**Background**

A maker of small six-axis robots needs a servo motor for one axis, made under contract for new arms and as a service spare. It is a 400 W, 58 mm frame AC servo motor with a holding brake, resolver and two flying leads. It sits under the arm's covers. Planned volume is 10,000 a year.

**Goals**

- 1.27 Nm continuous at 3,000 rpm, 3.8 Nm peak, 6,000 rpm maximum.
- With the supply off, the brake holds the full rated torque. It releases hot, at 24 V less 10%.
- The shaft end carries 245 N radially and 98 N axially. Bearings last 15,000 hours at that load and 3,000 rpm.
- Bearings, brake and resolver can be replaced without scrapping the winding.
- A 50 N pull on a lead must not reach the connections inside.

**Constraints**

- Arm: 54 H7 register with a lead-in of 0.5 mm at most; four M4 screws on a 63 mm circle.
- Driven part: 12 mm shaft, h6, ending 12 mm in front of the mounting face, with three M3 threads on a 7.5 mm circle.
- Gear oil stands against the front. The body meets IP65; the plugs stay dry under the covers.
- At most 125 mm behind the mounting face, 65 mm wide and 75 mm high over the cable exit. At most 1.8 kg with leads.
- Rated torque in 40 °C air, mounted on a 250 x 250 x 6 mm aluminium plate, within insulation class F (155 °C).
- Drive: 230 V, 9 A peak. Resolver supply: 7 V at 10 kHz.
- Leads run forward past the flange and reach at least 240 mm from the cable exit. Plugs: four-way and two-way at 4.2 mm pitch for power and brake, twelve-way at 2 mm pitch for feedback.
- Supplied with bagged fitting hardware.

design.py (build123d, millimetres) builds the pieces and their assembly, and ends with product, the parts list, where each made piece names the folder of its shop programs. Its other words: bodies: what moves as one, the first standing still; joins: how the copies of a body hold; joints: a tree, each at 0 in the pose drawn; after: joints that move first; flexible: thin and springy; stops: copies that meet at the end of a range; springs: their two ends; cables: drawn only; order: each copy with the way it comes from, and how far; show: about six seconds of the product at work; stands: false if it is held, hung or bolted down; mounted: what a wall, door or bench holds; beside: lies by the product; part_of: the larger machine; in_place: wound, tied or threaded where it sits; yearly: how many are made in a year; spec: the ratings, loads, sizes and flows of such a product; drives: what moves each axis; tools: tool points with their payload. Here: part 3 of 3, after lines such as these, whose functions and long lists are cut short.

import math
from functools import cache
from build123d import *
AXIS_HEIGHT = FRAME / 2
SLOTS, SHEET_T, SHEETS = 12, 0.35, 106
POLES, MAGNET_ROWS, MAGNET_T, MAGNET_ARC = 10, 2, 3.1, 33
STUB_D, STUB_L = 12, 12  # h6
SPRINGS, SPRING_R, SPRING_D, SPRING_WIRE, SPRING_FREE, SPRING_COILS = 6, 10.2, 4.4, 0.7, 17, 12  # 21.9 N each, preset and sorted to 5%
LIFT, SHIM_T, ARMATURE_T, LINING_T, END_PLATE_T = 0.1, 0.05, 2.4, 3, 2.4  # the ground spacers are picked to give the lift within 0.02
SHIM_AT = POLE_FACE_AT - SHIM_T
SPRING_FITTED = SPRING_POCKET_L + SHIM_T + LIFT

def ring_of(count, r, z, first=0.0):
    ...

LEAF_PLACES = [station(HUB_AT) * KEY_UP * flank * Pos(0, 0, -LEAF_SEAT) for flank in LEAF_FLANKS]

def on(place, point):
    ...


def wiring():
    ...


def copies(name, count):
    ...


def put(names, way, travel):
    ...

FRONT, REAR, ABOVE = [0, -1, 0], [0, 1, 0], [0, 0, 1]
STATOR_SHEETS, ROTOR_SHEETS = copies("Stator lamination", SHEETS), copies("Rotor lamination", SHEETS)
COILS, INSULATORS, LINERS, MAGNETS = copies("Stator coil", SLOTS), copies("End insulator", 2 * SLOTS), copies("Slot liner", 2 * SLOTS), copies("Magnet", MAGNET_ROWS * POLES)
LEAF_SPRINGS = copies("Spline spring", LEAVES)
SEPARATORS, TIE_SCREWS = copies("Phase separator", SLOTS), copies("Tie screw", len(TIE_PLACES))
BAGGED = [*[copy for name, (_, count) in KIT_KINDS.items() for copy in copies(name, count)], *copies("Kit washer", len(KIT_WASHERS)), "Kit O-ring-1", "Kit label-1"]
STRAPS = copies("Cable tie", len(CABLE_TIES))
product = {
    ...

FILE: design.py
    "bodies": {
        "frame": ["Housing-1"],
        # The friction disc also floats along its spline by the armature's lift
        "rotor": ["Shaft-1", *ROTOR_SHEETS, *MAGNETS, "Rotor band-1", *copies("Balance disc", 2), "Hub key-1", "Brake hub-1", *LEAF_SPRINGS, "Friction disc-1", "Front bearing inner-1", "Rear bearing inner-1",
                  "Resolver sleeve-1", "Resolver rotor-1", "Tail washer-1", "Tail screw-1"],
        "armature": ["Armature-1"],
    },
    "joins": [
        # The laminations are bonded into stacks by their baking varnish, and the wound stator is potted as one
        *[[a, b, "glue"] for stack in (STATOR_SHEETS, ROTOR_SHEETS) for a, b in zip(stack, stack[1:])],
        # The stator is shrunk in wet with retaining compound, which holds it endwise when the housing is hot and leaves no air round the resin
        *[[sheet, "Housing-1", "press"] for sheet in STATOR_SHEETS], ["Stator potting-1", "Housing-1", "glue"],
        *[[name, "Stator potting-1", "glue"] for name in (*INSULATORS, "Connection board-1", "Thermistor-1")],
        *[[name, STATOR_SHEETS[0], "glue"] for name in INSULATORS[:SLOTS]], *[[name, STATOR_SHEETS[-1], "glue"] for name in INSULATORS[SLOTS:]],
        *[[liner, coil, "glue"] for liner, coil in zip(LINERS, 2 * COILS)], *[[strip, coil, "glue"] for strip, coil in zip(SEPARATORS, COILS)],
        *[[coil, name, "glue"] for coil, name in zip(COILS, INSULATORS[SLOTS:])],
        *[[coil, "Connection board-1", "solder"] for coil in COILS],
        # The tie screws clamp the housing between bracket and flange. Its two end faces and their heads take a liquid sealant, which is not drawn
        ["Dowel-1", "Housing-1", "press"], ["Shaft seal-1", "Front flange-1", "press"], ["Warning label-1", "Housing-1", "glue"],
        # Core and hub are keyed, and set in retaining compound
        *[[name, "Shaft-1", "glue"] for name in (*ROTOR_SHEETS, "Brake hub-1")],
        *[[magnet, f"Balance disc-{k // POLES + 1}", "glue"] for k, magnet in enumerate(MAGNETS)], *[[magnet, "Rotor band-1", "glue"] for magnet in MAGNETS],
        *[[name, "Shaft-1", "press"] for name in (*copies("Balance disc", 2), "Front bearing inner-1", "Rear bearing inner-1")],
        *[[name, "Brake core-1", "glue"] for name in ("Coil former-1", "Brake potting-1", "Lead bush-1")], ["Brake coil-1", "Coil former-1", "glue"],
        *[[name, "Brake hub-1", "clamp"] for name in LEAF_SPRINGS],
        ["Brake plug-1", "Power plug-1", "rests"],
    ],
    # Every screw but the earth screw, which has its serrated washer, goes in with thread locker.
    "joints": [
        {"name": "brake", "type": "slide", "on": "frame", "moves": "armature", "at": [0, SHIM_AT - LIFT, AXIS_HEIGHT], "axis": REAR, "range": [0, LIFT]},
        {"name": "shaft", "type": "hinge", "on": "frame", "moves": "rotor", "at": [0, 0, AXIS_HEIGHT], "axis": FRONT, "after": {"brake": LIFT}},
    ],
    "stops": [{"joint": "brake", "at": 0, "between": ["Armature-1", "Friction disc-1"]}, {"joint": "brake", "at": LIFT, "between": ["Armature-1", "Pole shim-1"]}],
    "springs": [{"copy": name, "from": ["frame", list(on(place, (0, 0, SPRING_FITTED)))], "to": ["armature", list(place.position)]}
                for name, place in zip(copies("Brake spring", SPRINGS), ring_of(SPRINGS, SPRING_R, SHIM_AT - LIFT))],
    # Shaft: 200 turns a phase and 0.22 mWb a pole, with hot magnets, give 0.46 N m an ampere: 1.27 N m and the drag at 2.9 A, 3.9 N m at 9 A. Cold, it makes 186 V at 6000 rpm.
    # Heat at rated torque and 3000 rpm: winding 56 W (1.52 ohm a phase cold), brake coil 8, iron 6, seal and bearings 4. On a 250 x 250 x 6 aluminium plate in air of 40 C,
    # 1 K/W takes the frame to 114 C, and 0.3 K/W through resin and stack the winding to 131 C. Class F allows 155; the thermistor trips the drive at 145.
    # Brake: 131 N of springs on two faces at 18.8 mm hold 1.73 N m at friction 0.35, and 1.33 N m at 0.3 with springs 10% weak.
    # Its coil pulls with 270 N. At 130 C and 21.6 V it pulls with 185 N over the widest new gap, and still opens the brake when the lining has lost 0.05 (0.08 at 24 V).
    "drives": [{"joint": "shaft", "by": [COILS[0], MAGNETS[0]], "rated": 1.27, "peak": 3.8, "speed": 36000, "brake": True}],
    "tools": [{"on": "Shaft-1", "at": [0, -STUB_L, AXIS_HEIGHT], "payload_kg": 25}],  # a motor has no payload: this is its rated side load of 245 N
    # The robot's controller holds the fuses, the drive, the brake switch, the resolver converter and the stop circuit, which cuts phases and brake alike.
    # Phases U, V, W: 230 V, 2.9 A rated and 9 A peak, from the drive by the power plug and lead to the board, which joins the twelve coils in star.
    # Earth: by the power plug and lead to its own lug and screw on the bracket, under the cover.
    # Brake: 24 V, 0.47 A, from the brake output by the brake plug and the power lead to the brake coil; without it the springs close the brake.
    # Resolver: 7 V at 10 kHz, 50 mA, with sine and cosine back to the converter: three pairs in the feedback lead.
    # Thermistor: 1 mA from the drive's temperature input: the fourth pair in the feedback lead.
    # No core has a splice: each runs from its unit through the window to its crimp contact. The jackets are tubes with a bore of 3.8, drawn over the cores and shrunk tight; screens are not drawn
    # The grommet only seals. Behind it the cap's bar presses each lead onto the gasket, and its two teeth bite 1 mm into the lead.
    "cables": wiring(),
    "order": [
        # Each stack is bonded aside. The stator's is opened out for its insulators, liners and coils, and shut before separators and board go in; it is drawn shut throughout
        {"group": "stator", "steps": [
            {"put": STATOR_SHEETS[:1]}, *[put(sheet, REAR, 1) for sheet in STATOR_SHEETS[1:]],
            *[put(INSULATORS[k:SLOTS:2], FRONT, 3) for k in (0, 1)], *[put(INSULATORS[SLOTS + k::2], REAR, 3) for k in (0, 1)], put(LINERS[:SLOTS], REAR, 44), put(LINERS[SLOTS:], REAR, 44),
            *[{"put": COILS[k::2], "in_place": "wound"} for k in (0, 1)], put(SEPARATORS, REAR, 44), put("Connection board-1", REAR, 4), put("Thermistor-1", REAR, 6), {"put": ["Stator potting-1"], "in_place": "poured"}]},
        {"group": "core", "steps": [{"put": ROTOR_SHEETS[:1]}, *[put(sheet, REAR, 1) for sheet in ROTOR_SHEETS[1:]]]},
        {"group": "brake", "steps": [
            {"put": ["Coil former-1"]}, {"put": ["Brake coil-1"], "in_place": "wound"}, put("Brake core-1", REAR, 15),
            put("Lead bush-1", ABOVE, 6), {"put": ["Brake potting-1"], "in_place": "poured"}, put("Pole shim-1", FRONT, 5),
            put(copies("Brake spring", SPRINGS), FRONT, 14), put(copies("Brake spacer", 3), FRONT, 8), put("Armature-1", FRONT, 10),
            put("Friction disc-1", FRONT, 8), put("End plate-1", FRONT, 8), put(copies("End plate screw", 3), FRONT, 14)]},
        # The brake goes onto the hub in the open, by hand force and with its coil on, so that the disc floats and finds the teeth. Only then is the rear bearing pressed on; the bracket slides over both.
        {"group": "rotor", "steps": [
            {"put": ["Shaft-1"]}, put("Balance disc-1", REAR, 92), put("@core", REAR, 89), put(MAGNETS[:POLES], REAR, 40), put(MAGNETS[POLES:], REAR, 22),
            {"put": ["Rotor band-1"], "in_place": "wound"}, put("Balance disc-2", REAR, 52), put("Hub key-1", ABOVE, 12), put("Brake hub-1", REAR, 47),
            *[put(name, list(on(place, (0, 1, 0)) - place.position), 4) for name, place in zip(LEAF_SPRINGS, LEAF_PLACES)],
            put(["Front bearing inner-1", "Front bearing outer-1"], FRONT, 24), put("@brake", REAR, 45), put(["Rear bearing outer-1", "Rear bearing inner-1"], REAR, 21),
            put("Rear bracket-1", REAR, 45), put(copies("Brake screw", 3), REAR, 28)]},
        {"group": "frame", "steps": [{"put": ["Housing-1"]}, put("Dowel-1", FRONT, 8), put("@stator", REAR, 53)]},
        # The motor is built upright on its flange. A centring fixture guides the rotor through the stator, while the stator's five cores are drawn out through the window.
        # With the cover off, the four tie screws part flange, housing and rotor again.
        {"put": ["Front flange-1"]}, put("Wave washer-1", REAR, 10), put("@frame", REAR, 8), put("@rotor", REAR, 75), put(TIE_SCREWS, REAR, 82),
        put("Earth lug-1", REAR, 15), put("Lock washer-1", REAR, 15), put("Earth screw-1", REAR, 20),
        put("Resolver sleeve-1", REAR, 12), put(["Resolver stator-1", "Resolver rotor-1"], REAR, 12), put("Tail washer-1", REAR, 8), put("Tail screw-1", REAR, 14),
        # With the brake open, direct current from U to V locks the rotor; the ring is turned in its slots until the sine is zero, and then clamped.
        put("Clamp ring-1", REAR, 10), put(copies("Clamp screw", 3), REAR, 12),
        put("Cover O-ring-1", REAR, 30), put("Resolver cover-1", REAR, 30), put(copies("Sealing washer", 3), REAR, 8), put(copies("Cover screw", 3), REAR, 30),
        put("Outlet seal-1", ABOVE, 8), put("Outlet cap-1", ABOVE, 10), put(copies("Outlet screw", 2), ABOVE, 16),
        put("Shaft seal-1", FRONT, 16), put("Warning label-1", [-1, 0, 0], 5),
        put(["Feedback plug-1", "Power plug-1"], ABOVE, 15), put("Brake plug-1", ABOVE, 10), put(STRAPS, ABOVE, 10),
        *[put(name, ABOVE, 20) for name in BAGGED], {"put": ["Kit bag-1"], "in_place": "opened"},
    ],
    "show": [{"move": {"brake": LIFT}, "seconds": 0.4}, {"move": {"shaft": 720}, "seconds": 2.4}, {"move": {"shaft": 630}, "seconds": 0.8}, {"move": {"shaft": 0}, "seconds": 2.2},
             {"move": {"brake": 0}, "seconds": 0.4}],
    "spec": {"grams": 1500, "volts": 230, "watts": 400, "mates": [["Front flange-1", "PCD 63"]],
             "loads": [{"on": "Shaft-1", "newtons": 245, "way": [0, 0, -1], "at": [0, -STUB_L, AXIS_HEIGHT]}, {"on": "Shaft-1", "newtons": 98, "way": REAR, "at": [0, -STUB_L, AXIS_HEIGHT]},
                       {"joint": "shaft", "newton_metres": 3.8}]},
}
